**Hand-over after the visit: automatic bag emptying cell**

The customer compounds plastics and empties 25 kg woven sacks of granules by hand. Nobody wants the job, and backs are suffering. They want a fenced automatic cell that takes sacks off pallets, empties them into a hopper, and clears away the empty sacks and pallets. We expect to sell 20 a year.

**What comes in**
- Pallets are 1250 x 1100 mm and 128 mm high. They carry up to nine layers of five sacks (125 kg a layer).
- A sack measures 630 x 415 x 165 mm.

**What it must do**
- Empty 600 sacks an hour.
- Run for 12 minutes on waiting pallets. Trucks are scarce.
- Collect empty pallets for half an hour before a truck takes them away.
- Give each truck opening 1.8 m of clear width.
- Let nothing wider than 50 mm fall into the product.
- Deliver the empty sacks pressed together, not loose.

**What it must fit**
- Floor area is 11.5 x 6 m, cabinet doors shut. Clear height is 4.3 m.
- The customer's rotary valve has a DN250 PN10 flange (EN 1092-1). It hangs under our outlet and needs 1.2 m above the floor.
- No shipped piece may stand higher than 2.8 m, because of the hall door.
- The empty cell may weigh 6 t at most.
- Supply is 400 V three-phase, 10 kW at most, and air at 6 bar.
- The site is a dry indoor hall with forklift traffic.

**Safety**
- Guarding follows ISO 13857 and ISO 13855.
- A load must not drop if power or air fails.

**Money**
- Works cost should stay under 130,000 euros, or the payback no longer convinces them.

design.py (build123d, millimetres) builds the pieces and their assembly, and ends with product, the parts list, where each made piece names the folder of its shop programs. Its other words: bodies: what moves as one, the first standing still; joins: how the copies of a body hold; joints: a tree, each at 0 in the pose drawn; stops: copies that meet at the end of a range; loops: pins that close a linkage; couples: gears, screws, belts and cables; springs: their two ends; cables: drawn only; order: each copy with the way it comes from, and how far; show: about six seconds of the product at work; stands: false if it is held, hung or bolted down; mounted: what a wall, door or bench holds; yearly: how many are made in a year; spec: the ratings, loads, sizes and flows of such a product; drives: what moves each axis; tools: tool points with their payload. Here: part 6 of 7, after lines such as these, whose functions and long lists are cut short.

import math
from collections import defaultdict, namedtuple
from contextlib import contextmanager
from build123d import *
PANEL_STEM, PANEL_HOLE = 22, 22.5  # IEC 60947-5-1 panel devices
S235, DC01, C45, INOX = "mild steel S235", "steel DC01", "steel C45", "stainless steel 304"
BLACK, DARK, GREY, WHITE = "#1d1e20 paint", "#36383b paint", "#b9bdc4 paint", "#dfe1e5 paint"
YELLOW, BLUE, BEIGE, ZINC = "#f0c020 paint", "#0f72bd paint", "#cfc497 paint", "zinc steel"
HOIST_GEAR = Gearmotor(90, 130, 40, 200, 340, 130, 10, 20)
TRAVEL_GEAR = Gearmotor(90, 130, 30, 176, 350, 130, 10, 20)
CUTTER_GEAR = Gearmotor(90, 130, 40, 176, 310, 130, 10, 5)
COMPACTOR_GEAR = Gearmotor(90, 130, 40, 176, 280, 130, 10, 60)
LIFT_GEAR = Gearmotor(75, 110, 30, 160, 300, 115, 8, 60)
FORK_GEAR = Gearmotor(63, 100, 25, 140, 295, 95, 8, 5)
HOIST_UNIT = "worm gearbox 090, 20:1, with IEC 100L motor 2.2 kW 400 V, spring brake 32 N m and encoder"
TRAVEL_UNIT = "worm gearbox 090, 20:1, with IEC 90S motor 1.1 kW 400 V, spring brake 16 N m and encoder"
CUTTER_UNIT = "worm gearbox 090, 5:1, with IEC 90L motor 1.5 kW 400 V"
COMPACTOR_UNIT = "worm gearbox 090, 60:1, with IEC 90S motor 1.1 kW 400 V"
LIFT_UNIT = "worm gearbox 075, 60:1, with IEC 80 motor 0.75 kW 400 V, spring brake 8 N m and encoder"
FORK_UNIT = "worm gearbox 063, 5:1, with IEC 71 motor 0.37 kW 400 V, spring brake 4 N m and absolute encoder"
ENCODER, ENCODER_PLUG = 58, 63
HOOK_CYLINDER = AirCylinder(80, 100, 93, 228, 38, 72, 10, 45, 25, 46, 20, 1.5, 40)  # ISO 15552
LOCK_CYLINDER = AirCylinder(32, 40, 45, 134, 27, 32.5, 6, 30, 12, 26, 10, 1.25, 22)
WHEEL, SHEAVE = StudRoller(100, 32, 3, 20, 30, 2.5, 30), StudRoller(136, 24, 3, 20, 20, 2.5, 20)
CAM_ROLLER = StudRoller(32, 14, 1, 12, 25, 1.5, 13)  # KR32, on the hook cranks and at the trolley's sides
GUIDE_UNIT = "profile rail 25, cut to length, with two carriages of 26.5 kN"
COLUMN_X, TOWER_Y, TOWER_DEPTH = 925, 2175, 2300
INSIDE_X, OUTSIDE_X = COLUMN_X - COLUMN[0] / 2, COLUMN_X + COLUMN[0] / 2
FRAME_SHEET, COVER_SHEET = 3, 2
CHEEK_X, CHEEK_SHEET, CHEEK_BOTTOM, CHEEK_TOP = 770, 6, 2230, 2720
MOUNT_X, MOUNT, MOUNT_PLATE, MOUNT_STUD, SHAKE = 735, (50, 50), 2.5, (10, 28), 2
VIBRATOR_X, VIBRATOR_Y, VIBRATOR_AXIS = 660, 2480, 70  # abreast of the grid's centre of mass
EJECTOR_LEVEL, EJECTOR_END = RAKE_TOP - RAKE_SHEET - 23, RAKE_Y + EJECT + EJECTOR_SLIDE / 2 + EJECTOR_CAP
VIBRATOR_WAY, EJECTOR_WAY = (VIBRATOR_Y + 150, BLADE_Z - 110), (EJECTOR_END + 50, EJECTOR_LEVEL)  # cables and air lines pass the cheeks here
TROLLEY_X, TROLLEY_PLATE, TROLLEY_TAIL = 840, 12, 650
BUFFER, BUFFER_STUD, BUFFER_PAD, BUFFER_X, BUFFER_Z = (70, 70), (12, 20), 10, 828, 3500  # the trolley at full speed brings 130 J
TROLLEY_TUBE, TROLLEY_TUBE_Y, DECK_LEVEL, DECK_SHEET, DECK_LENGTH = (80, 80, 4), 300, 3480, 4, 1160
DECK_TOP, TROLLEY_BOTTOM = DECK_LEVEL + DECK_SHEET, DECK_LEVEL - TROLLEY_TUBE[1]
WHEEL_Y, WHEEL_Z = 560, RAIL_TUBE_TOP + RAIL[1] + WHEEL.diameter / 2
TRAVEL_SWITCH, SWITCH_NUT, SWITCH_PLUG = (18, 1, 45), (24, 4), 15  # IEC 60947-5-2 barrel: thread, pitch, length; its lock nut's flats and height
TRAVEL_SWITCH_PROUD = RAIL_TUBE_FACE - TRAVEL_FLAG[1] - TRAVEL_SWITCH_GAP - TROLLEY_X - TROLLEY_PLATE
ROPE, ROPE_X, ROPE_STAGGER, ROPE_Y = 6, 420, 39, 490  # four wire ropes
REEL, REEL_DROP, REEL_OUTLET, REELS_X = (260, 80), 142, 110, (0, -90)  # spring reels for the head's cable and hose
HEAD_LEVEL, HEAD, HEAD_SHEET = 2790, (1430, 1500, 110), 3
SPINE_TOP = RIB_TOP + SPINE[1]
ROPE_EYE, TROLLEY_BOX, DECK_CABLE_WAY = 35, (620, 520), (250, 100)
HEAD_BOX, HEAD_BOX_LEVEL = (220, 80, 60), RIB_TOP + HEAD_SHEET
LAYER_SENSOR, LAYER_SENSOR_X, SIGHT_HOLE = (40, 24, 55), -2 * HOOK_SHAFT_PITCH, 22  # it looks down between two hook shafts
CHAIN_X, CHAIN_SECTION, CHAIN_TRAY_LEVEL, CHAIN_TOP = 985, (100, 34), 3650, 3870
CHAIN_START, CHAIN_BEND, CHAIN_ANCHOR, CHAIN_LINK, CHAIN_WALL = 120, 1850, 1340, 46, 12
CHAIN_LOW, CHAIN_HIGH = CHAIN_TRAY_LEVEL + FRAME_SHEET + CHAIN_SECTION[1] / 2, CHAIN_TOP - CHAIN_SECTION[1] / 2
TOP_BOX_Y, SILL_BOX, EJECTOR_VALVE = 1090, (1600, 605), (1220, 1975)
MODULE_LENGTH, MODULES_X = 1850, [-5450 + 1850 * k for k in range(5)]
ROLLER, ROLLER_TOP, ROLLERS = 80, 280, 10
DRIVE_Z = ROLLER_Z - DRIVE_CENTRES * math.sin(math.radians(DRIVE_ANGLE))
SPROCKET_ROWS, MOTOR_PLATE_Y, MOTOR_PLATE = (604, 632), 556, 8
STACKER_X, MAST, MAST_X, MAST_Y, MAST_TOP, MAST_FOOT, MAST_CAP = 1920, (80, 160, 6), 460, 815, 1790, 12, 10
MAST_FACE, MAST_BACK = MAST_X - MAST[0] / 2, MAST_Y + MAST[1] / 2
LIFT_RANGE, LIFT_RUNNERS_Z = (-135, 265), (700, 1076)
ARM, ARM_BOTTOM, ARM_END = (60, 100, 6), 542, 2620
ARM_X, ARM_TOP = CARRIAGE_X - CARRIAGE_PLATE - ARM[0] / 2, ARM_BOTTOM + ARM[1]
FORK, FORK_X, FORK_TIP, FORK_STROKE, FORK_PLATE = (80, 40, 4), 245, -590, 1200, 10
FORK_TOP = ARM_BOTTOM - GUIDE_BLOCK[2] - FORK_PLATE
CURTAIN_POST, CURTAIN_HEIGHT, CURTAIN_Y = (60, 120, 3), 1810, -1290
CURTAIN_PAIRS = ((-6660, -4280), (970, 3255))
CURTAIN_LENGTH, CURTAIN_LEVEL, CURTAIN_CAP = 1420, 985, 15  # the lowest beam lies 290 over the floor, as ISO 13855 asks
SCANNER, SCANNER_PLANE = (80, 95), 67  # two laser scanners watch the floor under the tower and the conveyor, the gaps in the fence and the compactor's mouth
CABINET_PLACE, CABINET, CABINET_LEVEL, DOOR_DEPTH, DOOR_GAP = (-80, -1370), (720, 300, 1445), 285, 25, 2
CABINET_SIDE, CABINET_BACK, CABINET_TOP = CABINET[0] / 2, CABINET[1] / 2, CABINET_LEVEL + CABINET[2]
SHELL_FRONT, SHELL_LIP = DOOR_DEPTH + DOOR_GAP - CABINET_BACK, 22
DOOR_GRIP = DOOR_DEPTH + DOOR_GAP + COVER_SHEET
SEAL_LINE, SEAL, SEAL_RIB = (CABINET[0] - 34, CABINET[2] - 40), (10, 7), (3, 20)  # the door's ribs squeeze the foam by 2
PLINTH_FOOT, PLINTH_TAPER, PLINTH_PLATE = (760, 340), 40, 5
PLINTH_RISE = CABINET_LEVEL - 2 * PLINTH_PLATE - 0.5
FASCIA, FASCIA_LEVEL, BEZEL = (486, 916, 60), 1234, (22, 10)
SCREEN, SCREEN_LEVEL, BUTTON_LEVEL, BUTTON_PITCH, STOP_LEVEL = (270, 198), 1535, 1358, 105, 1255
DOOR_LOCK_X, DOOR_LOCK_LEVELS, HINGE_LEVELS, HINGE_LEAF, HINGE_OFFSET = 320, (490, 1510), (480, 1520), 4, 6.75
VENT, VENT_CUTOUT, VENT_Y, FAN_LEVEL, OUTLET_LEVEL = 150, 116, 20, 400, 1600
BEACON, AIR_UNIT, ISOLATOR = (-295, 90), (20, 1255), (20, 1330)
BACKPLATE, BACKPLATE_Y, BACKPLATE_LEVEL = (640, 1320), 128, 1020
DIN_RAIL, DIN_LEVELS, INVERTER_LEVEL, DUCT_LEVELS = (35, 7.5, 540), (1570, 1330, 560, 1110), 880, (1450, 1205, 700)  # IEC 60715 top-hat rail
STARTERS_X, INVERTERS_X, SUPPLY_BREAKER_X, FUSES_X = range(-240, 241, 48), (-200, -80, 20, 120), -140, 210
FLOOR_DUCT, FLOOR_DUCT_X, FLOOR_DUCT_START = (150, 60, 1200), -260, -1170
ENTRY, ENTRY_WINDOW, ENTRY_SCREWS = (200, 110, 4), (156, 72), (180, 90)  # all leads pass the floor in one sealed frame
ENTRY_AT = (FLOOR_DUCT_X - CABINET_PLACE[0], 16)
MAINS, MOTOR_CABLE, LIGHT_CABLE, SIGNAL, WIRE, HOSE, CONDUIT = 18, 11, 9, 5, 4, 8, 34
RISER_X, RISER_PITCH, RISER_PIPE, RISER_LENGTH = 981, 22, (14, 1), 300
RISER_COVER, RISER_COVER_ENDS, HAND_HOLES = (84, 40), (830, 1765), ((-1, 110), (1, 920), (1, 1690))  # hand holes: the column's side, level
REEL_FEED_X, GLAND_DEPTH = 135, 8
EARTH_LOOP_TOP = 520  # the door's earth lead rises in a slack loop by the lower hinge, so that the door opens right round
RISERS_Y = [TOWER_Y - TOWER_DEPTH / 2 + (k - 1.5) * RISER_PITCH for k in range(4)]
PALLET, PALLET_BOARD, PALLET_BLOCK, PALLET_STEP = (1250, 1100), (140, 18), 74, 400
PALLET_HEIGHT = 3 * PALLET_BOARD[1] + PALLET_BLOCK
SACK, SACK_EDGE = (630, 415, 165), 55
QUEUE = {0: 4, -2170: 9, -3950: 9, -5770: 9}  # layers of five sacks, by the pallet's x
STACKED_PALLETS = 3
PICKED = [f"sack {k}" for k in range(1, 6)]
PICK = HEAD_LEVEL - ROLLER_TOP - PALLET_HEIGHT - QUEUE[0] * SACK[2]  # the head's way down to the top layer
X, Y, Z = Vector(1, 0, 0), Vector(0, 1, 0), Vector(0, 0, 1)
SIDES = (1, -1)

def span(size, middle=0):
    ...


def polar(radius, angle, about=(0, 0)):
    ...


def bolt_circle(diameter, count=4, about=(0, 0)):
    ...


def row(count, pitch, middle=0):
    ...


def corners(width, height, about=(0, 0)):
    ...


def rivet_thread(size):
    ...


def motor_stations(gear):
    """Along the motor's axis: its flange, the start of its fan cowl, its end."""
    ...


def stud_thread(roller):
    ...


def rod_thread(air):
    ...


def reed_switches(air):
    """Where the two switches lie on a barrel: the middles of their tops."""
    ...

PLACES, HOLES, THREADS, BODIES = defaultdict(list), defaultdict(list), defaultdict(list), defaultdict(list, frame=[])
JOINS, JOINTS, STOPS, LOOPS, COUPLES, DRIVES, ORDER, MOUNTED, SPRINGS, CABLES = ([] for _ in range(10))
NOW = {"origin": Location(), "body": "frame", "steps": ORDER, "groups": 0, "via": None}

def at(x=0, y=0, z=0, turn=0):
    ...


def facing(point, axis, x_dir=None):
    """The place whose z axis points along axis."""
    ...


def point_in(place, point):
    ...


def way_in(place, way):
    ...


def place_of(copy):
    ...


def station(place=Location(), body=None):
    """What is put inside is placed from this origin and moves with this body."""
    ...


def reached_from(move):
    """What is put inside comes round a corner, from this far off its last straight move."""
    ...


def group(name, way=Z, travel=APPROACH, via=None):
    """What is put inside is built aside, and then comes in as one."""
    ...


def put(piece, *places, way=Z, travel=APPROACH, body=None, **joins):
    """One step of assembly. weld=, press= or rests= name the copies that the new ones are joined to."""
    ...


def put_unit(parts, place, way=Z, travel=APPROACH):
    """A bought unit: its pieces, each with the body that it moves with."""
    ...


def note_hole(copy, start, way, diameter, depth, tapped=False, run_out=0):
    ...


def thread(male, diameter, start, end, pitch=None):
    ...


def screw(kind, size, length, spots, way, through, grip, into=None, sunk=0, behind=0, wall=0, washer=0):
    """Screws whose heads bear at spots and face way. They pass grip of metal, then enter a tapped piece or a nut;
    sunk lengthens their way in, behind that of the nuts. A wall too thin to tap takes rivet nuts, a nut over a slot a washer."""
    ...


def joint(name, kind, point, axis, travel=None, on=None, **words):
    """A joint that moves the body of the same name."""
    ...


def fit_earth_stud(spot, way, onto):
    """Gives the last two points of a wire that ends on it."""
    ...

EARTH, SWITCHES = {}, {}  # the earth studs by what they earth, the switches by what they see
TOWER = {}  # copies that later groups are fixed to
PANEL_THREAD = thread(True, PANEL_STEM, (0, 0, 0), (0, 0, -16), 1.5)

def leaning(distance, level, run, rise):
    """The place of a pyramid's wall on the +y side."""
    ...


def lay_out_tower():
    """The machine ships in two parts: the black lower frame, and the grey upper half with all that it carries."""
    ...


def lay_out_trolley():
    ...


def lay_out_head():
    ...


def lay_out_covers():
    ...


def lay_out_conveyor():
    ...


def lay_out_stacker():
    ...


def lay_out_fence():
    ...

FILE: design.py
def lay_out_plinth():
    MOUNTED.append(base := put("Plinth base"))
    side, end = (leaning(size / 2, PLINTH_PLATE, -PLINTH_TAPER, PLINTH_RISE) for size in PLINTH_FOOT)
    walls = [put("Plinth front", at(turn=180) * end, weld=base), put("Plinth back", end, weld=base)]
    walls += [put("Plinth side", at(turn=-90 * s) * side, way=X * s, weld=[base, *walls]) for s in SIDES]
    top = put("Plinth top", at(z=CABINET_LEVEL), weld=walls)
    with station(at(turn=180) * end * at(0, 135, FRAME_SHEET)):
        screw("Button screw", 6, 16, [(*spot, COVER_SHEET) for spot in corners(460, 170)], Z, put("Plinth grille"), COVER_SHEET, walls[0], wall=FRAME_SHEET)
    return top


def lay_out_backplate():
    """Seen from the door: x to the right, y up from the floor."""
    plate = put("Backplate", at(0, BACKPLATE_LEVEL))
    controls = [("Main breaker", -220), ("Power supply", -140), ("Controller", 25), ("Safety controller", 205)]
    starters = list(zip(2 * ["Contactor"] + 9 * ["Motor starter"], STARTERS_X))
    branches = [*[("Branch breaker", x) for x in sorted((*INVERTERS_X, SUPPLY_BREAKER_X))], ("Fuse module", FUSES_X)]
    for level, devices in zip(DIN_LEVELS, (controls, starters, [("Terminal strip", 0)], branches)):
        rail = put("Top hat rail", at(0, level))
        screw("Button screw", 5, 16, [(x, level, 1) for x in span(DIN_RAIL[2] - 20)], Z, rail, 1, plate, wall=FRAME_SHEET)
        for device, x in devices:
            put(device, at(x, level), way=X, travel=DIN_RAIL[2], clamp=rail)
    for level in DUCT_LEVELS:
        screw("Button screw", 5, 16, [(x, level, 2) for x in span(400)], Z, put("Wiring duct", at(0, level)), 2, plate, wall=FRAME_SHEET)
    for device, x, pitch in (("Large inverter", INVERTERS_X[0], 246), *[("Small inverter", x, 206) for x in INVERTERS_X[1:]], ("Braking resistor", 230, 246)):
        screw("Button screw", 5, 16, [(x, y, 3) for y in span(pitch, INVERTER_LEVEL)], Z, put(device, at(x, INVERTER_LEVEL)), 3, plate, wall=FRAME_SHEET)
    return plate


def fit_panel_unit(pieces, place, wall):
    with station(place):
        unit = put_unit(pieces, at(), travel=60)
        put("Panel nut", facing((0, 0, -wall), -Z), way=-Z, travel=50)
    return unit

def lay_out_door():
    with station(at(0, -CABINET_BACK, FASCIA_LEVEL)):
        door, fascia, bezel = put("Door"), put("Door fascia", way=-Y), put("Door bezel", at(0, -COVER_SHEET), way=-Y)
        with station(at(0, COVER_SHEET, CABINET_LEVEL + CABINET[2] / 2 - FASCIA_LEVEL)):
            put("Upright door rib", *[at(x) for x in span(SEAL_LINE[0])], way=Y, weld=door)
            put("Level door rib", *[Location((0, 0, z), (0, 90, 0)) for z in span(SEAL_LINE[1])], way=Y, weld=door)
            EARTH["door"] = fit_earth_stud((-290, 0, -600), Y, door)
        screw("Button screw", 4, 8, [(x, COVER_SHEET, z) for x in span(FASCIA[0] - BEZEL[0]) for z in row(3, 380)], Y, [door, fascia], 2 * COVER_SHEET, bezel)
    with station(facing((0, -CABINET_BACK - COVER_SHEET, 0), -Y)):
        wall = 2 * COVER_SHEET
        panel = put_unit(["Touch panel", "Screen gasket", "Touch screen"], at(0, SCREEN_LEVEL))[0]
        screw("Button screw", 4, 8, [(*spot, -wall) for spot in corners(SCREEN[0] - 22, SCREEN[1] - 40, (0, SCREEN_LEVEL))], -Z, [door, fascia], wall, panel)
        for name, x in zip(("Start", "Stop", "Reset"), row(3, BUTTON_PITCH)):
            fit_panel_unit([f"{name} button"], at(x, BUTTON_LEVEL), wall)
        fit_panel_unit(["Emergency stop", "Emergency stop head"], at(0, STOP_LEVEL), wall)
        for k, level in enumerate(DOOR_LOCK_LEVELS, 1):
            with station(at(DOOR_LOCK_X, level, -COVER_SHEET)):
                turns = f"door lock {k}"
                lock, insert = fit_panel_unit({"Door lock": None, "Door lock insert": turns}, at(), COVER_SHEET)
                with station(at(z=-DOOR_GRIP), joint(turns, "hinge", (0, 0, 0), Z, holds_by=[lock, insert])):
                    put("Door cam", way=-Z)
                    screw("Bolt", 6, 16, [(0, 0, -4)], -Z, [], 0, insert)
    return door


def lay_out_cabinet():
    MOUNTED.append(put("Floor duct", at(FLOOR_DUCT_X, FLOOR_DUCT_START), way=-Y, travel=FLOOR_DUCT[2]))
    with station(at(*CABINET_PLACE)), group("cabinet", -Y, 300):
        plinth = lay_out_plinth()
        with group("cabinet body"):
            floor = put("Cabinet floor", at(z=CABINET_LEVEL))
            shell = put("Cabinet shell", at(z=CABINET_LEVEL), weld=floor)
            roof = put("Cabinet roof", at(z=CABINET_TOP - FRAME_SHEET), weld=shell)
            with station(at(0, SHELL_FRONT, CABINET_LEVEL + CABINET[2] / 2)):
                for z, plate in zip(span(CABINET[2] - 2 * FRAME_SHEET - SHELL_LIP), (floor, roof)):
                    put("Shell lip", at(z=z), way=-Y, weld=plate)
                put("Door gasket", way=-Y, glue=shell)
            EARTH["cabinet"] = fit_earth_stud((-300, 0, CABINET_LEVEL + FRAME_SHEET), Z, floor)
            fixings = corners(BACKPLATE[0] - 80, BACKPLATE[1] - 50, (0, BACKPLATE_LEVEL))
            studs = put("Backplate stud", *[facing((x, BACKPLATE_Y + FRAME_SHEET, z), Y) for x, z in fixings], way=-Y, weld=shell)
        screw("Bolt", 10, 25, [(x, y, CABINET_LEVEL + FRAME_SHEET) for x, y in corners(620, 150)], Z, floor, FRAME_SHEET, plinth, sunk=30, wall=PLINTH_PLATE)
        with station(at(*ENTRY_AT, CABINET_LEVEL + FRAME_SHEET)), reached_from(Y * -CABINET[1]):
            screw("Button screw", 5, 16, [(*spot, ENTRY[2]) for spot in corners(*ENTRY_SCREWS)], Z, put("Cable entry"), ENTRY[2], floor, sunk=30, wall=FRAME_SHEET)
        with station(facing((0, BACKPLATE_Y, 0), -Y)):
            with group("backplate", Z, 400):
                plate = lay_out_backplate()
            screw("Cap screw", 8, 16, [(*spot, 0) for spot in fixings], Z, plate, FRAME_SHEET, studs)
        for s, vent, level in zip(SIDES, ("Filter fan", "Outlet filter"), (FAN_LEVEL, OUTLET_LEVEL)):
            with station(facing((s * CABINET_SIDE, VENT_Y, level), X * s)):
                screw("Button screw", 5, 16, [(*spot, 6) for spot in corners(VENT - 18, VENT - 18)], Z, [put(vent), shell], 6 + COVER_SHEET, behind=70)
        with station(facing((CABINET_SIDE, *AIR_UNIT), X)):
            unit = put_unit(["Air unit", "Regulator knob", "Shut off knob"], at())[0]
            screw("Button screw", 5, 16, [(x, 18, 4) for x in span(204)], Z, [unit, shell], 4 + COVER_SHEET, behind=40)
        fit_panel_unit(["Isolator"], facing((-CABINET_SIDE, *ISOLATOR), -X), COVER_SHEET)
        fit_panel_unit(["Beacon stem", "Beacon lamp"], at(*BEACON, CABINET_TOP), FRAME_SHEET)
        pivot = -CABINET_SIDE - HINGE_OFFSET, SHELL_FRONT - DOOR_GAP / 2
        swings = joint("door", "hinge", (*pivot, HINGE_LEVELS[0]), -Z, (0, 180), after={"door lock 1": 90, "door lock 2": 90}, holds_by="hand")
        with station(body=swings), group("door", -X, 20, via=Y * -200):
            door = lay_out_door()
        for level in HINGE_LEVELS:
            with station(at(*pivot, level)):
                leaves = put_unit({"Frame leaf": None, "Door leaf": swings}, at(), -X)
                for s, leaf, onto, body in zip(SIDES, leaves, (shell, door), (None, swings)):
                    with station(body=body):
                        screw("Button screw", 5, 16, [(HINGE_OFFSET - HINGE_LEAF, s * 14, z) for z in span(56)], -X, leaf, HINGE_LEAF, onto, wall=COVER_SHEET)


def cable(diameter, *route, body="frame", finish=None):
    """Straight runs with rounded corners. A body's name in the route holds for the points after it."""
    bodies, points = [], []
    for item in route:
        if isinstance(item, str):
            body = item
        elif not points or (Vector(item) - points[-1]).length > 1:
            bodies.append(body)
            points.append(Vector(item))
    through = []
    for k, (start, end) in enumerate(zip(points, points[1:])):
        way, trim = (end - start).normalized(), min(4 * diameter, 0.48 * (end - start).length)
        for body, point in ((bodies[k], start + way * trim * (k > 0)), (bodies[k + 1], end - way * trim * (k < len(points) - 2))):
            through.append([body, point_in(NOW["origin"], point), way_in(NOW["origin"], way)])
    CABLES.append({"d": diameter, "finish": finish or ("#1b6fd0 plastic" if diameter == HOSE else "black rubber"), "through": through})


def motor_lead(name, gear, length=45):
    """The last two points of a cable that enters a gearmotor's terminal box."""
    x, y = motor_stations(gear)[0] + 0.5 * gear.motor, gear.centres - 0.85 * gear.motor
    return [point_in(place_of(f"{name} motor-1"), (x, y - out, 0)) for out in (length, 0)]


def on(copy, *points):
    """Points of a cable, given in a copy's own coordinates."""
    return [point_in(place_of(copy), point) for point in points]


def wire_encoder(name, gear, body):
    """Through the fan cowl to the terminal box, from where shielded pairs of the motor's hybrid cable carry it on."""
    flange, cowl, _ = motor_stations(gear)
    out = gear.centres - 0.7 * gear.motor
    cable(SIGNAL, *on(f"{name} motor-1", (cowl + ENCODER_PLUG, gear.centres - ENCODER / 2, 0), (cowl + ENCODER_PLUG, out, 0), (flange + 0.76 * gear.motor, out, 0)), body=body)


def reed_leads(copy, air):
    """For each of a cylinder's two switches, the last two points of its lead."""
    return [on(copy, (x, y + 45, z), (x, y, z)) for x, y, z in reed_switches(air)]


def from_cabinet(lane, end_y, level=12):
    """From the terminal strip down through the plinth and along the floor duct."""
    x, y = FLOOR_DUCT_X + lane, CABINET_PLACE[1] + BACKPLATE_Y - 22
    return [(x, y, DIN_LEVELS[2] - 30), (x, y, 460), (x, y - 90, 340), (x, y - 90, level), (x, end_y, level)]


def from_air_unit(end_y):
    """The air main; the gantry's and the ejector's hoses part at a tee behind the conveyor."""
    outlet = ((98, 0, 50), (150, 0, 50), (150, -60, 30), (100, -100, 30), (100, -100, -25), (60, -700, -25), (30, -780, -400))
    return [point_in(place_of("Air unit-1"), point) for point in outlet] + from_cabinet(30, end_y)[2:]


def wire_earth():
    """Each motor's frame, and with it conveyor, stacker, trolley and head, is earthed by a core of its own cable."""
    terminal, (x, y, z) = from_cabinet(-56, 0)[:2], EARTH["door"][0]
    loop = (*EARTH["cabinet"][0][:2], EARTH_LOOP_TOP), (x, y + 15, EARTH_LOOP_TOP), "door", (x, y + 15, z)
    for route in ((*terminal, *EARTH["cabinet"]), (EARTH["cabinet"][1], *loop, EARTH["door"][1]),
                  (*from_cabinet(-20, 1350, 40), (700, 1350, 12), (820, 1350, 300), (840, *EARTH["tower"][0][1:]), *EARTH["tower"]),
                  (*EARTH["cheek"][::-1], "shaker", *EARTH["grid"])):
        cable(SIGNAL, *route, finish="#7fb51e plastic")


def wire_power():
    """Seen from the door: x to the right, y up from the floor, z out of the backplate."""
    controls, starters, terminals, branches = DIN_LEVELS
    (first, second), wall, isolator = STARTERS_X[:2], CABINET_SIDE - 45, (ISOLATOR[1], BACKPLATE_Y - ISOLATOR[0])
    cable(MAINS, (-270, 10, -420), (-270, 20, 108), (-240, 250, 108), (-240, 420, 200), (-240, isolator[0] - 80, 200), (-250, *isolator), (-wall, *isolator))
    cable(LIGHT_CABLE, (-wall, *isolator), (-290, *isolator), (-290, controls + 90, 30), (-220, controls + 90, 30), (-220, controls + 42, 30))
    cable(LIGHT_CABLE, (first, controls - 42, 30), (first, controls - 80, 75), (first, starters + 80, 75), (first, starters + 42, 30))
    cable(WIRE, (first, starters - 42, 30), (first, starters - 75, 30), (second, starters - 75, 30), (second, starters - 42, 30))  # the contactors in series
    for x in STARTERS_X[2:]:
        cable(WIRE, (second + 10, starters + 42, 45), (second + 10, starters + 85, 45), (x, starters + 85, 45), (x, starters + 60, 45))
        cable(WIRE, (x, starters - 60, 30), (x, starters - 90, 30), (290, starters - 90, 30), (290, terminals + 80, 30), (0.9 * x, terminals + 80, 30), (0.9 * x, terminals + 30, 30))
    for x, half in zip(INVERTERS_X, (115, 95, 95, 95)):
        cable(WIRE, (second + 10, starters + 42, 60), (second + 10, starters + 70, 60), (second + 10, starters + 70, 135), (second + 10, branches + 62, 135),
              (x, branches + 62, 90), (x, branches + 62, 30), (x, branches + 42, 30))
        cable(WIRE, (x, branches - 42, 30), (x, branches - 70, 30), (x, INVERTER_LEVEL + half + 25, 80), (x, INVERTER_LEVEL + half, 80))
        cable(LIGHT_CABLE, (x, INVERTER_LEVEL - half, 80), (x, terminals + 100, 80), (x, terminals + 30, 20))
    cable(WIRE, (-170, INVERTER_LEVEL - 115, 60), (-170, INVERTER_LEVEL - 148, 20), (215, INVERTER_LEVEL - 148, 20), (215, INVERTER_LEVEL - 115, 20))  # braking resistor
    for x, half, end, side in ((-200, 42, 1, -282), (-155, 62, -1, -274)):  # the power supply, by way of its breaker
        cable(WIRE, (x, controls - half, 20), (x, controls - 88, 20), (side, controls - 88, 20), (side, branches + end * 62, 20),
              (SUPPLY_BREAKER_X, branches + end * 62, 20), (SUPPLY_BREAKER_X, branches + end * 42, 20))
    for x, half, end, side in ((-125, 62, 1, 298), (-40, 50, -1, 306)):  # 24 V, by way of the fuses
        cable(WIRE, (x, controls + half, 30), (x, controls + 86 - 6 * end, 30), (side, controls + 86 - 6 * end, 30), (side, branches + end * 62, 30),
              (FUSES_X, branches + end * 62, 30), (FUSES_X, branches + end * 42, 30))
    cable(WIRE, (FUSES_X + 20, branches - 42, 50), (FUSES_X + 20, branches - 75, 50), (280, branches - 75, 70), (280, FAN_LEVEL + 55, 70), (CABINET_SIDE - 55, FAN_LEVEL + 55, 70))


def wire_controls():
    """Seen from the door, like the power wiring."""
    controls, starters, terminals, _ = DIN_LEVELS
    door = BACKPLATE_Y + CABINET_BACK + COVER_SHEET

    def from_port(x, depth):
        return (x, controls - 50, 45), (x, controls - 75, 45), (x, controls - 75, depth)

    cable(WIRE, (110, controls + 50, 45), (110, controls + 70, 45), (190, controls + 70, 45), (190, controls + 50, 45))
    for port, devices, half in ((180, STARTERS_X[:2], 42), (70, STARTERS_X[2:], 60)):  # the coils and feedback of contactors and starters
        for x in devices:
            cable(WIRE, *from_port(port, 70), (port, starters + 92, 70), (x - 12, starters + 92, 70), (x - 12, starters + half, 60))
    for port, depth in ((100, 185), (220, 195)):  # the PLC's fieldbus and field signals; safe torque off and the guards' signals
        for x, half in zip(INVERTERS_X, (115, 95, 95, 95)):
            cable(WIRE, *from_port(port, depth), (port, INVERTER_LEVEL + 145, depth), (x, INVERTER_LEVEL + 145, depth - 70), (x, INVERTER_LEVEL + half, depth - 70))
        cable(LIGHT_CABLE, *from_port(port - 25, depth), (port - 25, terminals + 90, depth), (port - 25, terminals + 60, 20), (port - 25, terminals + 30, 20))
    cable(WIRE, (0, controls + 50, 30), (0, controls + 110, 38), (BEACON[0], controls + 110, 38), (BEACON[0], CABINET_TOP - 18, 38))
    gland = AIR_UNIT[1] + 230, BACKPLATE_Y - AIR_UNIT[0]
    cable(WIRE, (235, controls - 50, 60), (235, *gland), (CABINET_SIDE + 16, *gland), (CABINET_SIDE + 16, AIR_UNIT[1] + 33, gland[1]))
    devices = [(0, SCREEN_LEVEL, 45, -60), (0, STOP_LEVEL, 42, 205), *[(x, BUTTON_LEVEL, 42, 25 + x / 5) for x in row(3, BUTTON_PITCH)]]
    for x, level, depth, port in devices:
        cable(WIRE, (port, controls - 50, 40), (port, controls - 95, 150), (-250, controls - 95, 150), (-325, 1000, door - 60), "door",
              (-300, level, door - 70), (x, level, door - 70), (x, level, door - depth))


def wire_gantry():
    """Two motor cables, a signal cable and the air hose rise at the front column to the top box and the energy chain."""
    floor, middle = CHAIN_TRAY_LEVEL + FRAME_SHEET, TOWER_Y - TOWER_DEPTH / 2
    foot, out, back = (z for _, z in HAND_HOLES)
    for k, (diameter, y, (dy, dz)) in enumerate(zip((MOTOR_CABLE, MOTOR_CABLE, MOTOR_CABLE, HOSE), RISERS_Y, corners(16, 16))):
        start, lane, duct = from_air_unit(y) if diameter == HOSE else from_cabinet(66 - 12 * k, y), middle + dy, OUTSIDE_X + 21 - dz
        cable(diameter, *start, (650, y, 12), (780, lane, foot + dz), (COLUMN_X - dz, lane, foot + dz), (COLUMN_X - dz, lane, out + dz), (duct - 10, lane, out + dz),
              (duct, lane, out + dz + 10), (duct, lane, back - dz - 10), (duct - 10, lane, back - dz), (COLUMN_X - dz, lane, back - dz),
              (COLUMN_X - dz, lane, 3000), (RISER_X, y, 3250), (RISER_X, y, floor))

    def in_chain(x, start):
        """The lower run, the crown of the bend and the upper run."""
        radius, links = (CHAIN_HIGH - CHAIN_LOW) / 2, CHAIN_BEND - 2.5 * CHAIN_LINK
        return ([["frame", (x, start, CHAIN_LOW), (0, 1, 0)], ["chain bend", (x, links, CHAIN_LOW), (0, 1, 0)]],
                [["chain bend", (x, *polar(radius, angle, (CHAIN_BEND, CHAIN_LOW + radius))), (0, *polar(1, angle + 90))] for angle in row(3, 90)],
                [["chain bend", (x, links, CHAIN_HIGH), (0, -1, 0)], ["travel", (x, CHAIN_START + 60, CHAIN_HIGH), (0, -1, 0)]])

    for x in span(CHAIN_SECTION[0] - 2 * CHAIN_WALL + 2, CHAIN_X):
        CABLES.extend({"d": 2 * CHAIN_WALL, "finish": "black plastic", "through": run} for run in in_chain(x, CHAIN_ANCHOR + 60)[::2])
    for diameter, x in zip((MOTOR_CABLE, MOTOR_CABLE, HOSE, MOTOR_CABLE), row(4, 12)):
        cable(diameter, (CHAIN_X + x, CHAIN_START, CHAIN_HIGH), (CHAIN_X + x, 50 - x, CHAIN_HIGH), (760 - x, 50 - x, CHAIN_HIGH), (760 - x, 50 - x, DECK_TOP + 50),
              (740 - x, TROLLEY_BOX[1] - 60, DECK_TOP + 50), body="travel")
        CABLES[-1]["through"][:1] = sum(in_chain(CHAIN_X + x, TOP_BOX_Y + 200), [])


def wire_trolley():
    """From the trolley's box to its motors, reels, locks and switches."""
    box_x, box_y, under = TROLLEY_BOX[0] - 150, TROLLEY_BOX[1] - 60, DECK_LEVEL - 110
    for name, gear, y in (("Hoist", HOIST_GEAR, box_y + 20), ("Travel", TRAVEL_GEAR, box_y + 60)):
        gland = point_in(place_of(f"{name} motor-1"), (motor_stations(gear)[0] + 0.5 * gear.motor, gear.centres - 0.7 * gear.motor, 0.26 * gear.motor))
        cable(MOTOR_CABLE, (box_x, y, DECK_TOP + 12), (250, y, DECK_TOP + 12), (150, gland[1], DECK_TOP + 12), (130, *gland[1:]), gland, body="travel")
        wire_encoder(name, gear, "travel")
    for s, x, diameter in zip(SIDES, REELS_X, (LIGHT_CABLE, HOSE)):
        y, hub = -s * REEL_OUTLET, DECK_LEVEL - REEL_DROP
        cable(diameter, (box_x + 40 + 10 * s, box_y, DECK_TOP + 35), (box_x - 160, 200 - 15 * s, DECK_TOP + 35), (REEL_FEED_X, y, DECK_TOP + 35),
              (REEL_FEED_X, y, DECK_TOP), (REEL_FEED_X, y, hub), (x + REEL[1] / 2 + 4, y, hub), body="travel")
        cable(diameter, (x, 0, hub - REEL[0] / 2), "hoist", (x, 0, HEAD_LEVEL + HEAD_BOX_LEVEL + HEAD_BOX[2]), body="travel")
    routes = [(SIGNAL, on(SWITCHES["dock"], (-100, -60, -60), (-100, -60, 6), (0, -60, 6), (0, -22, 6)))]
    plug = TRAVEL_SWITCH[2] + SWITCH_PLUG - TROLLEY_PLATE - TRAVEL_SWITCH_PROUD
    for n, s in enumerate(SIDES, 1):
        lock, way = f"Lock cylinder-{n}", [(x, -TROLLEY_TUBE_Y, under) for x in (200, -250) if s < 0]  # round the reels
        routes += [(HOSE, way + on(lock, (0, 120, z), (0, 15, z))) for z in (-120, -14)]
        routes += [(WIRE, way + lead) for lead in reed_leads(lock, LOCK_CYLINDER)]
        outward = [(x, -WHEEL_Y, under - 20) for x in (-280, -700)] if s < 0 else [(600, 0, under)]
        routes.append((SIGNAL, way + outward + on(SWITCHES["travel", s], (0, s * 100, plug + 60), (0, 0, plug + 45), (0, 0, plug))))
    for k, ((diameter, points), (x, y)) in enumerate(zip(routes, bolt_circle(38, len(routes), DECK_CABLE_WAY))):
        cable(diameter, (box_x + 70 + 12 * k, box_y, DECK_TOP + 60), (x + 60, y + 100, DECK_TOP + 60), (x, y, DECK_TOP + 60), (x, y, under), *points, body="travel")


def wire_head():
    """From the head's box to the hook valve, the cylinders' switches, the load pins and the layer sensor."""
    valve, level, side = (ROPE_X - 25, -130, HEAD_LEVEL + SPINE_TOP + 16), HEAD_LEVEL + HEAD_BOX_LEVEL + 38, HEAD_BOX[1] / 2
    for diameter, x, y in ((LIGHT_CABLE, 22, valve[1] + 14), (HOSE, 0, valve[1])):
        cable(diameter, (x, -side, level), (x, y, level), (250, y, valve[2]), (valve[0], y, valve[2]), body="hoist")
    for n, end in enumerate((-1, 1), 1):
        for k, z in enumerate((-HOOK_CYLINDER.cap / 2, HOOK_CYLINDER.cap / 2 - HOOK_CYLINDER.body)):
            above, port = on(f"Hook cylinder-{n}", *[(0, HOOK_CYLINDER.square / 2 + rise, z) for rise in (45, -8)])
            y = valve[1] + end * (30 + 15 * k)
            cable(HOSE, (valve[0], y, valve[2]), (300, y, valve[2]), (port[0], port[1] / 2, above[2]), above, port, body="hoist")
        for x, lead in zip((-20, -35), reed_leads(f"Hook cylinder-{n}", HOOK_CYLINDER)):
            cable(WIRE, (x, end * side, level), (x, end * 400, level), (lead[0][0], end * 480, lead[0][2]), *lead, body="hoist")
        plug = on(f"Load pin-{3 - n}", (0, 0, 60), (0, 0, 30))
        cable(SIGNAL, (45, end * side, level), (45, end * 75, level), (310, end * 400, level), (310, end * 440, plug[0][2]), *plug, body="hoist")
    cable(SIGNAL, (-HEAD_BOX[0] / 2, 0, level), (LAYER_SENSOR_X + LAYER_SENSOR[0] / 2, 0, level), body="hoist")


def wire_tower():
    """A conduit feeds the box on the sill, from where the cutter, shaker, ejector and compactor are wired."""
    y, z = SILL_BOX
    back, inner = OUTSIDE_X - 3, INSIDE_X - 30

    def from_box(dy, dz, diameter):
        note_hole(TOWER["sill", 1], Vector(back, y + dy, z + dz), -X, diameter + 5.5, FRAME_SHEET)
        return diameter, (back + GLAND_DEPTH, y + dy, z + dz), (inner - dz / 4, y + dy, z + dz)

    cable(*from_box(0, -55, CONDUIT), (430, 1130, z - 55), (380, 1200, 250), (250, 1400, 20), *from_cabinet(4, 1400, 20)[::-1], finish="grey plastic")
    lead = motor_lead("Cutter", CUTTER_GEAR, 50)
    cable(*from_box(-36, 0, LIGHT_CABLE), (865, y - 36, 1850), (865, *lead[0][1:]), *lead)
    outside = (CHEEK_X + CHEEK_SHEET + INSIDE_X) / 2

    def to_cheek(s, y, z, lane):
        """To a grommet in a cheek; the left one is reached behind the hopper, clear of the product."""
        across = [(x, 3150 + lane, CHEEK_BOTTOM - 40) for x in (outside, -outside) if s < 0]
        return *across, (s * outside, y, z - 60), (s * outside, y, z), (s * (CHEEK_X - 5), y, z)

    for n, s in enumerate(SIDES, 1):
        lead = on(f"Vibrator motor-{n}", (s * 60, -80, -VIBRATOR_AXIS), (0, -80, -VIBRATOR_AXIS), (0, -55, -VIBRATOR_AXIS))
        cable(*from_box(36, 14 * s, LIGHT_CABLE), (865, y + 36 + 6 * s, 1850), *to_cheek(s, *VIBRATOR_WAY, -30), (lead[0][0], *VIBRATOR_WAY), "shaker",
              (lead[0][0], VIBRATOR_WAY[0] - 20, lead[0][2]), *lead)
    lead = motor_lead("Compactor", COMPACTOR_GEAR, 80)
    cable(*from_box(0, 22, LIGHT_CABLE), (inner, 3150, 300), (-800, 3150, 300), (-800, lead[0][1], 300), *lead)
    sensor = [point_in(place_of("Level sensor-1"), (0, 0, out)) for out in (90, 45)]
    cable(*from_box(36, 60, SIGNAL), (inner - 15, *sensor[0][1:]), *sensor)
    for route, port in ((from_box(-36, 60, SIGNAL), (-15, -46)), ((HOSE, *from_air_unit(RISERS_Y[-1]), (650, 1200, 12), (inner - 15, 1232, 250)), (12, -16))):
        spot = EJECTOR_VALVE[0] + port[0], EJECTOR_VALVE[1] + port[1]
        note_hole(TOWER["side panel", 1], Vector(OUTSIDE_X, *spot), -X, 14, FRAME_SHEET)
        cable(*route, (inner - 15, *spot), (OUTSIDE_X + GLAND_DEPTH, *spot))
    for s in SIDES:  # the ejector's hoses and reed switch leads end on the cylinders' rear caps
        starts = [(*from_box(18 * (s - 1), 92, SIGNAL), (835, y - 60 + 6 * s, 1850))]
        for end in SIDES:
            spot = EJECTOR_VALVE[0] + 12 * end, EJECTOR_VALVE[1] + 15
            note_hole(TOWER["side panel", 1], Vector(OUTSIDE_X, *spot), -X, 14, FRAME_SHEET)
            starts.append((HOSE, (OUTSIDE_X + GLAND_DEPTH, *spot), (850, *spot)))
        for k, (start, way) in enumerate(zip(starts, bolt_circle(12, 3, EJECTOR_WAY))):
            port = s * (CHEEK_X - 20 - 10 * k)
            cable(*start, *to_cheek(s, *way, 12 * k), (port, *way), (port, EJECTOR_END, way[1]))
    plug = on("Hood photocell-1", (0, 0, -40), (0, 0, -14))
    cable(*from_box(36, 92, SIGNAL), (825, 1185, 1700), (825, 1185, 3250), (825, 880, 3340), (880, 800, 3340), (880, plug[0][1], 3340), *plug)
    plug = on("Stop station-1", (0, -85, 26), (0, -52, 26))
    cable(*from_box(0, 60, SIGNAL), (inner - 20, 3150, 320), (plug[0][0], 3430, 320), (plug[0][0], 3430, plug[0][2]), *plug)


def wire_floor():
    """Conveyor, stacker and light curtains."""
    for k, x in enumerate(MODULES_X):
        y, box = 70 + 12 * k, (MOTOR_PLATE_Y - 218, DRIVE_Z)
        cable(LIGHT_CABLE, *from_cabinet(10 * k - 68, y), (x + 200, y, 12), (x + 200, *box), (x + 130, *box))
        eye = [point_in(place_of(f"Photocell-{k + 1}"), point) for point in ((22, 60, -364), (22, -14, -250), (22, -14, -10), (30, 15, 0), (12, 15, 0))]
        cable(SIGNAL, *from_cabinet(10 * k - 68, y, 30), (eye[0][0], y, 12), *eye)
    rear, deck = ARM_END + 190, ARM_TOP + 12
    for k, (name, gear) in enumerate((("Lift", LIFT_GEAR), ("Fork", FORK_GEAR))):
        lead, x = motor_lead(name, gear, 60), STACKER_X + (200, -174)[k]
        cable(MOTOR_CABLE, *from_cabinet(66 - 12 * k, 135 + 12 * k, 30), (x, 135 + 12 * k, 12), (x, rear - 300, 12), (x, rear + 160, 150), "stacker lift",
              *([(x, rear, deck), (x, lead[0][1] + 100, deck)] if name == "Lift" else []), *lead)
        wire_encoder(name, gear, "stacker lift")
    for k, (x, y) in enumerate(((700, 1172), (STACKER_X - 200, 40)), 1):
        cable(SIGNAL, *from_cabinet(-30 - 6 * k, y, 44), (x, y, 25), *on(f"Safety scanner-{k}", (0, -68, 25), (0, -SCANNER[0] / 2, 25)))
    for k, (copy, s) in enumerate((*[(SWITCHES["lift", end], -1) for end in LIFT_RANGE], (SWITCHES["stack"], 1))):
        plug = on(copy, (0, -60, 6), (0, -22, 6)) if s < 0 else on(copy, (30, 15, 0), (12, 15, 0))
        x, y = STACKER_X + MAST_X + s * (MAST[0] / 2 + 6), MAST_BACK - 8 + 6 * (k % 2)
        cable(SIGNAL, *from_cabinet(42 - 6 * k, 160, 44), (x + 60 * s, 160, 12), (x + 60 * s, y, 12), (x, y, 90), (x, y, plug[0][2] - 20), *plug)
    for k, x in enumerate(x for pair in CURTAIN_PAIRS for x in pair):
        s, lane, run = SIDES[k % 2], (-60, -50, 0, 10)[k], x + (120, 290, -170, -120)[k]  # they run beside or under the fence, clear of the gateways
        cable(SIGNAL, *from_cabinet(lane, 52 + 6 * (k % 2), 50), (run, 58, 3), (run, CURTAIN_Y + 85, 14), (x - 5 * s, CURTAIN_Y + 110, 25),
              (x - 5 * s, CURTAIN_Y + 25, 25), (x - 5 * s, CURTAIN_Y + 25, 170), (x - 5 * s, CURTAIN_Y, CURTAIN_LEVEL - CURTAIN_LENGTH / 2))


def lay_out_wiring():
    with station(facing((CABINET_PLACE[0], CABINET_PLACE[1] + BACKPLATE_Y, 0), -Y)):
        wire_power()
        wire_controls()
    wire_gantry()
    wire_trolley()
    wire_head()
    wire_tower()
    wire_floor()
    wire_earth()


def lay_sacks(layer, under, picked):
    """Three and two; every other layer is turned round. The picked sacks go with the hooks, each by itself."""
    length, width, height = SACK
    places = [*[at(x, -width / 2, 0, 90) for x in row(3, width)], *[at(x, length / 2) for x in row(2, length)]]
    bodies = [joint(name, "slide", (0, 0, 0), Z, (0, PICK), "travel", loose=True) if picked else None for name in PICKED]
    with station(at(0, 0, PALLET_HEIGHT + layer * height, 180 * (layer % 2))):
        sacks = [put("Sack", place, body=body) for place, body in zip(places, bodies)]
    bearers = 5 * [[0]] if layer == 0 else ([2, 4], [1, 3, 4], [0, 3], [1, 2], [0, 1])
    JOINS.extend([sack, under[k], "rests"] for sack, below in zip(sacks, bearers) for k in below if not picked)
    return sacks


def lay_out_loads():
    with station(at(STACKER_X, 0, FORK_TOP - PALLET_BOARD[1] - PALLET_BLOCK)):
        with station(body=joint("pallet stack", "slide", (0, 0, 0), -Y, (0, FORK_STROKE), "forks", loose=True)), group("pallet stack", -Y, FORK_STROKE):
            under = []
            for k in range(STACKED_PALLETS):
                under = put("Pallet", at(z=k * PALLET_HEIGHT), rests=under)
    for k, (x, layers) in enumerate(QUEUE.items(), 1):
        with station(at(x, 0, ROLLER_TOP)):
            load = joint(f"pallet {k}", "slide", (0, 0, 0), X, (0, PALLET_STEP), loose=True)
            with station(body=load), group("loaded pallet", -X, x - MODULES_X[0] + 400):
                under = [put("Pallet")]
                for layer in range(layers):
                    under = lay_sacks(layer, under, picked=k == 1 and layer == layers - 1)


lay_out_tower()
lay_out_trolley()
lay_out_head()
lay_out_covers()
lay_out_conveyor()
lay_out_stacker()
lay_out_fence()
lay_out_cabinet()
lay_out_wiring()
lay_out_loads()


# ---------------------------------------------------------------- Parts list

def made(folder, material, finish, **words):
    return {"folder": folder, "material": material, "finish": finish, **words}


def bought(name, material, finish, grams, **words):
    return {"bought": name, "material": material, "finish": finish, "grams": grams, **words}


def placed(name, piece):
    return [place * piece for place in PLACES[name]]


PIECES = {
    "Small key": bought("parallel key DIN 6885 A 8 x 7 x 40", C45, "steel", 17),
    "Large key": bought("parallel key DIN 6885 A 12 x 8 x 80", C45, "steel", 58),
    "Washer M6": {"bought": "ISO7089 M6"},
    "Washer M12": {"bought": "ISO7089 M12"},
    "Clevis pin": bought("clevis pin ISO2341 B 12 x 35, 3.2 mm cross hole, zinc-plated", "steel", ZINC, 40),
    "Load pin": bought("load-measuring clevis pin 12 x 35, 5 kN, 24 V, 4 to 20 mA, M8 plug", "stainless steel 420", "stainless steel", 90),
    "Split pin": bought("split pin ISO1234 3.2 x 20, zinc-plated steel", "steel", ZINC, 1.4, set=True),
    "Rivet nut M5 grip 2": bought("knurled blind rivet nut M5, flush head, for a wall of 2", "steel", ZINC, 2, set=True, threads=rivet_thread(5)),
    "Rivet nut M5 grip 3": bought("knurled blind rivet nut M5, flush head, for a wall of 3", "steel", ZINC, 2, set=True, threads=rivet_thread(5)),
    "Rivet nut M6 grip 3": bought("knurled blind rivet nut M6, flush head, for a wall of 3", "steel", ZINC, 4, set=True, threads=rivet_thread(6)),
    "Rivet nut M6 grip 4": bought("knurled blind rivet nut M6, flush head, for a wall of 4", "steel", ZINC, 4, set=True, threads=rivet_thread(6)),
    "Rivet nut M6 grip 5": bought("knurled blind rivet nut M6, flush head, for a wall of 5", "steel", ZINC, 4, set=True, threads=rivet_thread(6)),
    "Rivet nut M8 grip 4": bought("knurled blind rivet nut M8, flush head, for a wall of 4", "steel", ZINC, 6, set=True, threads=rivet_thread(8)),
    "Rivet nut M10 grip 5": bought("knurled blind rivet nut M10, flush head, for a wall of 5", "steel", ZINC, 9, set=True, threads=rivet_thread(10)),
    "Rivet nut M12 grip 5": bought("knurled blind rivet nut M12, flush head, for a wall of 5", "steel", ZINC, 17, set=True, threads=rivet_thread(12)),
    "Small grommet": bought("push-in cable grommet for a hole of 36", "rubber NR", "black rubber", 5),
    "Large grommet": bought("push-in cable grommet for a hole of 60", "rubber NR", "black rubber", 9),
    "Earth stud": bought("weld-on earth stud M6 with ring terminal and two nuts", "steel", ZINC, 12),
    "Travel flag": made("travel_flag", S235, GREY),
    "Travel switch": bought("inductive proximity switch 24 V PNP, M18 x 1 with lock nut, flush, range 8 mm, M12 plug", "brass", "chrome", 58,
                            threads=[thread(True, TRAVEL_SWITCH[0], (0, 0, 0), (0, 0, -TROLLEY_PLATE - TRAVEL_SWITCH_PROUD), TRAVEL_SWITCH[1])]),
    "Proximity switch": bought("inductive proximity switch 24 V PNP, 4 mm, block 40 x 26 x 12, M8 plug", "PBT", "black plastic", 35),
    "Hoist gearbox": bought(HOIST_UNIT, "aluminium", "aluminium", 9000, threads=THREADS["Hoist gearbox"]),
    "Travel gearbox": bought(TRAVEL_UNIT, "aluminium", "aluminium", 9000, threads=THREADS["Travel gearbox"]),
    "Cutter gearbox": bought(CUTTER_UNIT, "aluminium", "aluminium", 9000, threads=THREADS["Cutter gearbox"]),
    "Compactor gearbox": bought(COMPACTOR_UNIT, "aluminium", "aluminium", 9000, threads=THREADS["Compactor gearbox"]),
    "Lift gearbox": bought(LIFT_UNIT, "aluminium", "aluminium", 6200, threads=THREADS["Lift gearbox"]),
    "Fork gearbox": bought(FORK_UNIT, "aluminium", "aluminium", 4200, threads=THREADS["Fork gearbox"]),
    "Hoist worm wheel": bought(HOIST_UNIT, "bronze", "steel", 4000, threads=THREADS["Hoist worm wheel"]),
    "Travel worm wheel": bought(TRAVEL_UNIT, "bronze", "steel", 4000, threads=THREADS["Travel worm wheel"]),
    "Cutter worm wheel": bought(CUTTER_UNIT, "bronze", "steel", 4000, threads=THREADS["Cutter worm wheel"]),
    "Compactor worm wheel": bought(COMPACTOR_UNIT, "bronze", "steel", 4000, threads=THREADS["Compactor worm wheel"]),
    "Lift worm wheel": bought(LIFT_UNIT, "bronze", "steel", 2800, threads=THREADS["Lift worm wheel"]),
    "Fork worm wheel": bought(FORK_UNIT, "bronze", "steel", 1900, threads=THREADS["Fork worm wheel"]),
    "Hoist motor": bought(HOIST_UNIT, "aluminium", BLUE, 16000),
    "Travel motor": bought(TRAVEL_UNIT, "aluminium", BLUE, 9500),
    "Cutter motor": bought(CUTTER_UNIT, "aluminium", BLUE, 11000),
    "Compactor motor": bought(COMPACTOR_UNIT, "aluminium", BLUE, 9500),
    "Lift motor": bought(LIFT_UNIT, "aluminium", BLUE, 7500),
    "Fork motor": bought(FORK_UNIT, "aluminium", BLUE, 4800),
    "Hoist rotor": bought(HOIST_UNIT, "steel", "steel", 6500),
    "Travel rotor": bought(TRAVEL_UNIT, "steel", "steel", 4500),
    "Cutter rotor": bought(CUTTER_UNIT, "steel", "steel", 5000),
    "Compactor rotor": bought(COMPACTOR_UNIT, "steel", "steel", 4500),
    "Lift rotor": bought(LIFT_UNIT, "steel", "steel", 3000),
    "Fork rotor": bought(FORK_UNIT, "steel", "steel", 2000),
    "Hoist brake": bought(HOIST_UNIT, "steel", "blackened steel", 4200),
    "Travel brake": bought(TRAVEL_UNIT, "steel", "blackened steel", 2700),

    "Lift brake": bought(LIFT_UNIT, "steel", "blackened steel", 1500),
    "Fork brake": bought(FORK_UNIT, "steel", "blackened steel", 900),
    "Hoist encoder": bought(HOIST_UNIT, "aluminium", "black plastic", 200),
    "Travel encoder": bought(TRAVEL_UNIT, "aluminium", "black plastic", 200),
    "Lift encoder": bought(LIFT_UNIT, "aluminium", "black plastic", 200),
    "Fork encoder": bought(FORK_UNIT, "aluminium", "black plastic", 200),
    "Spindle bearing housing": bought("self-aligning sealed ball bearing 25 in a two-bolt cast housing, 14 kN", "cast iron", "#55595e paint", 530),
    "Small bearing housing": bought("self-aligning sealed ball bearing 30 in a two-bolt cast housing, 19.5 kN", "cast iron", "#55595e paint", 800),
    "Large bearing housing": bought("self-aligning sealed ball bearing 40 in a two-bolt cast housing, 29.6 kN", "cast iron", "#55595e paint", 1300),
    "Spindle bearing ring": bought("self-aligning sealed ball bearing 25 in a two-bolt cast housing, 14 kN", "bearing steel 100Cr6", "bright steel", 100, threads=THREADS["Spindle bearing ring"]),
    "Small bearing ring": bought("self-aligning sealed ball bearing 30 in a two-bolt cast housing, 19.5 kN", "bearing steel 100Cr6", "bright steel", 160, threads=THREADS["Small bearing ring"]),
    "Large bearing ring": bought("self-aligning sealed ball bearing 40 in a two-bolt cast housing, 29.6 kN", "bearing steel 100Cr6", "bright steel", 320, threads=THREADS["Large bearing ring"]),
    "Hook cylinder": bought("ISO air cylinder 80 x 100 with two reed switches, 3016 N at 6 bar", "aluminium", "anodised aluminium", 2400, threads=THREADS["Hook cylinder"]),
    "Lock cylinder": bought("ISO air cylinder 32 x 40 with two reed switches, 483 N at 6 bar", "aluminium", "anodised aluminium", 450, threads=THREADS["Lock cylinder"]),
    "Hook piston rod": bought("ISO air cylinder 80 x 100 with two reed switches, 3016 N at 6 bar", "chromed steel C45", "chrome", 1200, threads=rod_thread(HOOK_CYLINDER)),
    "Lock piston rod": bought("ISO air cylinder 32 x 40 with two reed switches, 483 N at 6 bar", "chromed steel C45", "chrome", 160, threads=rod_thread(LOCK_CYLINDER)),
    "Wheel stud": bought("polyurethane wheel 100 x 32 on sealed ball bearings, stud M20, 350 kg", "steel", "steel", 260, threads=stud_thread(WHEEL)),
    "Sheave stud": bought("rope sheave 120 for 6 mm rope on a sealed ball bearing, stud M20", "steel", "steel", 180, threads=stud_thread(SHEAVE)),
    "Cam roller stud": bought("stud track roller KR32, 32 x 14, M12 x 1.5", "bearing steel 100Cr6", "steel", 35, threads=stud_thread(CAM_ROLLER)),
    "Wheel": bought("polyurethane wheel 100 x 32 on sealed ball bearings, stud M20, 350 kg", "cast iron", "#b8862c plastic", 1100),
    "Sheave": bought("rope sheave 120 for 6 mm rope on a sealed ball bearing, stud M20", "PA6", "white plastic", 420),
    "Cam roller": bought("stud track roller KR32, 32 x 14, M12 x 1.5", "bearing steel 100Cr6", "steel", 60),
    "Cam roller nut": {"bought": "ISO4035 M12x1.5"},
    "Lift rail": bought(GUIDE_UNIT, "bearing steel 100Cr6", "bright steel", 2750),
    "Fork rail": bought(GUIDE_UNIT, "bearing steel 100Cr6", "bright steel", 4850),
    "Runner": bought(GUIDE_UNIT, "bearing steel 100Cr6", "steel", 510, threads=THREADS["Runner"]),
    "Travel rack": bought("gear rack module 3, 30 x 30 x 2752, tapped from behind", C45, "steel", 17200, threads=THREADS["Travel rack"]),
    "Lift rack": bought("gear rack module 3, 30 x 30 x 528, tapped from behind", C45, "steel", 3300, threads=THREADS["Lift rack"]),
    "Travel pinion": made("travel_pinion", C45, "blackened steel"),
    "Lift pinion": made("lift_pinion", C45, "blackened steel"),
    "Lower column right": made("lower_column_right", S235, DARK),
    "Lower column left": made("lower_column_left", S235, DARK),
    "Cable column": made("cable_column", S235, BLACK),
    "Riser cover": made("riser_cover", DC01, DARK),
    "Riser pipe": made("riser_pipe", S235, GREY),
    "Upper column front right": made("upper_column_front_right", S235, GREY),
    "Upper column front left": made("upper_column_front_left", S235, GREY),
    "Upper column rear right": made("upper_column_rear_right", S235, GREY),
    "Upper column rear left": made("upper_column_rear_left", S235, GREY),
    "Base plate": made("base_plate", S235, DARK),
    "Lower splice plate": made("lower_splice_plate", S235, DARK),
    "Upper splice plate": made("upper_splice_plate", S235, GREY),
    "Cross panel": made("cross_panel", S235, DARK),
    "Rear panel": made("rear_panel", S235, DARK),
    "Infill panel": made("infill_panel", S235, DARK),
    "Sill panel": made("sill_panel", S235, DARK),
    "Side panel": made("side_panel", S235, GREY),
    "Panel end": made("panel_end", S235, DARK),
    "Brace lug": made("brace_lug", S235, DARK),
    "Brace": made("brace", S235, "#8d9096 paint"),
    "Rail tube right": made("rail_tube_right", S235, GREY),
    "Rail tube left": made("rail_tube_left", S235, GREY),
    "Running rail": made("running_rail", S235, "bright steel"),
    "Front fascia": made("front_fascia", S235, GREY),
    "Rear fascia": made("rear_fascia", S235, GREY),
    "Beam end plate": made("beam_end_plate", S235, GREY),
    "Lifting rib": made("lifting_rib", S235, GREY),
    "Rib boss": made("rib_boss", S235, GREY),
    "Buffer bracket": made("buffer_bracket", S235, GREY),
    "Buffer": bought("cellular polyurethane crane buffer 70 x 70, 250 J, stud M12", "polyurethane rubber", "black rubber", 260, threads=[thread(True, BUFFER_STUD[0], (0, 0, 0), (0, 0, -BUFFER_STUD[1]))]),
    "Buffer pad": made("buffer_pad", S235, BLACK),
    "Cutter cheek right": made("cutter_cheek_right", S235, GREY),
    "Cutter cheek left": made("cutter_cheek_left", S235, GREY),
    "Cheek spacer": made("cheek_spacer", S235, GREY),
    "Hopper side": made("hopper_side", S235, GREY),
    "Hopper hatch": made("hopper_hatch", S235, GREY),
    "Hopper front": made("hopper_front", S235, GREY),
    "Hopper back": made("hopper_back", S235, GREY),
    "Window pane": made("window_pane", "acrylic", "#30343a plastic"),
    "Window frame": made("window_frame", S235, BLACK),
    "Level sensor": bought("capacitive level sensor 24 V PNP, M22", "PBT", "black plastic", 90, threads=[PANEL_THREAD]),
    "Panel nut": bought("panel nut M22 x 1.5", "PA6", "black plastic", 3, threads=[thread(False, PANEL_STEM, (0, 0, 0), (0, 0, 6), 1.5)]),
    "Outlet wall": made("outlet_wall", S235, DARK),
    "Funnel wall": made("funnel_wall", S235, DARK),
    "Outlet flange": made("outlet_flange", S235, DARK),
    "Screen ledge": made("screen_ledge", S235, GREY),
    "Hopper screen": made("hopper_screen", INOX, "stainless steel"),
    "Ramp roller axle": bought("idler roller 108 x 1520, sealed bearings, axle tapped M12", "steel", "steel", 5800, threads=THREADS["Ramp roller axle"]),
    "Ramp roller": bought("idler roller 108 x 1520, sealed bearings, axle tapped M12", INOX, WHITE, 7000),
    "Blade shaft": made("blade_shaft", C45, "bright steel"),
    "Blade": made("blade", "tool steel O1", "bright steel"),
    "Blade spacer": made("blade_spacer", INOX, "stainless steel"),
    "Blade collar": made("blade_collar", C45, "blackened steel"),
    "Grid tube": made("grid_tube", INOX, "stainless steel"),
    "Grid side": made("grid_side", INOX, "stainless steel"),
    "Grid bar": made("grid_bar", INOX, "stainless steel"),
    "Grid foot": made("grid_foot", INOX, "stainless steel"),
    "Vibrator plate": made("vibrator_plate", INOX, "stainless steel"),
    "Vibrator motor": bought("vibrator motor 0.2 kW 400 V, 1500 rpm, 3 kN, weights set to 1.7 kN", "aluminium", BLUE, 8500),
    "Vibrator rotor": bought("vibrator motor 0.2 kW 400 V, 1500 rpm, 3 kN, weights set to 1.7 kN", "steel", "steel", 4000),
    "Grid bracket": made("grid_bracket", S235, GREY),
    "Grid rubber": bought("bonded rubber buffer mount 50 x 50, two studs M10 x 28, 40 Shore A, 80 N/mm", "rubber, 40 shore a", "black rubber", 99),
    "Mount plate": bought("bonded rubber buffer mount 50 x 50, two studs M10 x 28, 40 Shore A, 80 N/mm", "steel", ZINC, 55, threads=[thread(True, MOUNT_STUD[0], (0, 0, 0), (0, 0, -MOUNT_STUD[1]))]),
    "Ejector cylinder": bought("guided rodless air cylinder 25 x 1150 with two reed switches, both ports in one cap, 295 N at 6 bar", "aluminium", "anodised aluminium", 4500),
    "Ejector slide": bought("guided rodless air cylinder 25 x 1150 with two reed switches, both ports in one cap, 295 N at 6 bar", "aluminium", "anodised aluminium", 550, threads=THREADS["Ejector slide"]),
    "Rake": made("rake", INOX, "stainless steel"),
    "Chute": made("chute", S235, DARK),
    "Trolley side": made("trolley_side", S235, BLACK),
    "Trolley tube": made("trolley_tube", S235, BLACK),
    "Trolley deck": made("trolley_deck", S235, BLACK),
    "Wheel boss": made("wheel_boss", S235, BLACK),
    "Side roller lug": made("side_roller_lug", S235, BLACK),
    "Sheave lug": made("sheave_lug", S235, BLACK),
    "Hoist bracket": made("hoist_bracket", S235, BLACK),
    "Hoist gusset": made("hoist_gusset", S235, BLACK),
    "Hoist torque plate": made("hoist_torque_plate", S235, BLACK),
    "Travel torque plate": made("travel_torque_plate", S235, BLACK),
    "Hoist shaft": made("hoist_shaft", C45, "bright steel"),
    "Travel shaft": made("travel_shaft", C45, "bright steel"),
    "Rope drum right": made("rope_drum_right", C45, "blackened steel"),
    "Rope drum left": made("rope_drum_left", C45, "blackened steel"),
    "Drum keeper": made("drum_keeper", S235, BLACK),
    "Rope clamp": bought("drum clamp for 6 mm wire rope", "steel", ZINC, 35),
    "Guard band": made("guard_band", S235, YELLOW),
    "Guard face": made("guard_face", S235, YELLOW),
    "Guard back": made("guard_back", S235, YELLOW),
    "Dock hanger": made("dock_hanger", S235, BLACK),
    "Dock rib": made("dock_rib", S235, BLACK),
    "Lock lug": made("lock_lug", S235, BLACK),
    "Lock cylinder lug": made("lock_cylinder_lug", S235, BLACK),
    "Lock pin": made("lock_pin", "alloy steel 42CrMo4", "blackened steel"),
    "Chain arm": made("chain_arm", S235, DARK),
    "Trolley box": bought("terminal box 300 x 200 x 120, IP65, with terminals, glands and the 24 V lock valve", "steel", GREY, 3600),
    "Cable reel": bought("spring cable reel 24 V with 12 slip rings and 4 m of cable 12 x 0.5", "PA6", "black plastic", 4200, threads=THREADS["Cable reel"]),
    "Hose reel": bought("spring hose reel with swivel and 4 m of air hose 8, 10 bar", "PA6", "black plastic", 2800, threads=THREADS["Hose reel"]),
    "Head tray": made("head_tray", S235, GREY),
    "Head rib": made("head_rib", S235, GREY),
    "Hook bush": bought("flanged polymer plain bush 30 x 34 x 12", "acetal (POM)", "#4a4a48 plastic", 5),
    "Hook shaft": made("hook_shaft", INOX, "stainless steel"),
    "Hook": made("hook", "stainless steel 420", "polished stainless steel"),
    "Hook pin": bought("slotted spring pin ISO 8752 4 x 28, stainless", "stainless spring steel", "stainless steel", 1.7),
    "Hook crank": made("hook_crank", INOX, "stainless steel"),
    "Hook collar": made("hook_collar", INOX, "stainless steel"),
    "Yoke bar": made("yoke_bar", S235, ZINC),
    "Yoke tab": made("yoke_tab", S235, ZINC),
    "Yoke guide": made("yoke_guide", "phosphor bronze", "bronze"),
    "End washer": bought("shaft end washer 9 x 32 x 5", "steel", ZINC, 29),
    "Hook cylinder bracket": made("hook_cylinder_bracket", S235, GREY),
    "Rod nut": bought("piston rod nut M20 x 1.5", "steel", ZINC, 35, threads=[thread(False, 20, (0, 0, 0), (0, 0, 10), 1.5)]),
    "Rope adjuster": bought("rigging screw M12 with jaw, lock nuts and swage stud for 6 mm rope, 20 kN", "steel", ZINC, 420),
    "Head spine": made("head_spine", S235, GREY),
    "Dock cone": made("dock_cone", S235, GREY),
    "Lock tongue": made("lock_tongue", S235, GREY),
    "Rope lug": made("rope_lug", S235, GREY),
    "Head bridge": made("head_bridge", S235, GREY),
    "Head box": bought("terminal box 220 x 80 x 60, IP65, with terminals, glands and air bulkhead", "aluminium", GREY, 750),
    "Layer sensor": bought("laser distance sensor 24 V, 0.1 to 4 m, 4 to 20 mA, M12 plug", "zinc", "black plastic", 180),
    "Approach flag": made("approach_flag", S235, GREY),
    "Front beam": made("front_beam", S235, DARK),
    "Rear beam": made("rear_beam", S235, DARK),
    "Eye bolt": bought("eye bolt DIN 580 M12", "steel", ZINC, 180, threads=[thread(True, 12, (0, 0, 0), (0, 0, -20))]),
    "Hood front": made("hood_front", DC01, DARK),
    "Hood side right": made("hood_side_right", DC01, DARK),
    "Hood side left": made("hood_side_left", DC01, DARK),
    "Hood bracket": made("hood_bracket", S235, DARK),
    "Hood photocell": bought("diffuse photocell 24 V PNP with background suppression, 0.5 m, on a wall plate", "zinc", "stainless steel", 320),
    "Upper cover right": made("upper_cover_right", DC01, DARK),
    "Upper cover left": made("upper_cover_left", DC01, DARK),
    "Lower cover right": made("lower_cover_right", DC01, DARK),
    "Lower cover left": made("lower_cover_left", DC01, DARK),
    "Cover end": made("cover_end", DC01, DARK),
    "Cover trim": made("cover_trim", DC01, YELLOW),
    "Trim end": made("trim_end", DC01, YELLOW),
    "Cover strip": made("cover_strip", DC01, YELLOW),
    "Corner plate": made("corner_plate", DC01, DARK),
    "Recess end": made("recess_end", DC01, DARK),
    "Cutter hatch": made("cutter_hatch", DC01, DARK),
    "Gearbox post": made("gearbox_post", S235, ZINC),
    "Gearbox plate": made("gearbox_plate", S235, DARK),
    "Gearbox guard": made("gearbox_guard", INOX, "polished stainless steel"),
    "Rear wall": made("rear_wall", DC01, DARK),
    "Trough": made("trough", S235, DARK),
    "Trough end right": made("trough_end_right", S235, DARK),
    "Trough end left": made("trough_end_left", S235, DARK),
    "Thrust plate": made("thrust_plate", S235, DARK),
    "Compactor spacer": made("compactor_spacer", S235, DARK),
    "Barrel cap": made("barrel_cap", S235, DARK),
    "Barrel roof": made("barrel_roof", S235, DARK),
    "Wear bar": made("wear_bar", C45, DARK),
    "Compactor neck": made("compactor_neck", S235, GREY),
    "Compactor nozzle": made("compactor_nozzle", S235, GREY),
    "Nozzle flange": made("nozzle_flange", S235, GREY),
    "Flap": made("flap", S235, GREY),
    "Spring saddle": made("spring_saddle", S235, GREY),
    "Spring eye": made("spring_eye", S235, GREY),
    "Flap lug": made("flap_lug", S235, GREY),
    "Flap spring": made("flap_spring", "spring steel", "blackened steel"),
    "Auger": bought("conveyor screw 290 x 250 pitch x 1500 on a 60 tube, keyed drive end 40", "steel", "steel", 32000),
    "Stop station": bought("emergency stop station 68 x 68, red 40 mm head on yellow, 24 V, 2 NC", "PC", "#d0161c plastic", 170),
    "Tray bracket": made("tray_bracket", S235, GREY),
    "Chain tray": made("chain_tray", S235, DARK),
    "Chain end": bought("end bracket for an energy chain 100 x 34, with strain relief", "PA6", "black plastic", 160),
    "Energy chain": bought("energy chain 100 x 34, pitch 46, bend radius 90, 52 links", "PA6", "black plastic", 2300),
    "Top box": bought("terminal box 400 x 130 x 96, IP65, with terminals and glands", "steel", DARK, 3000),
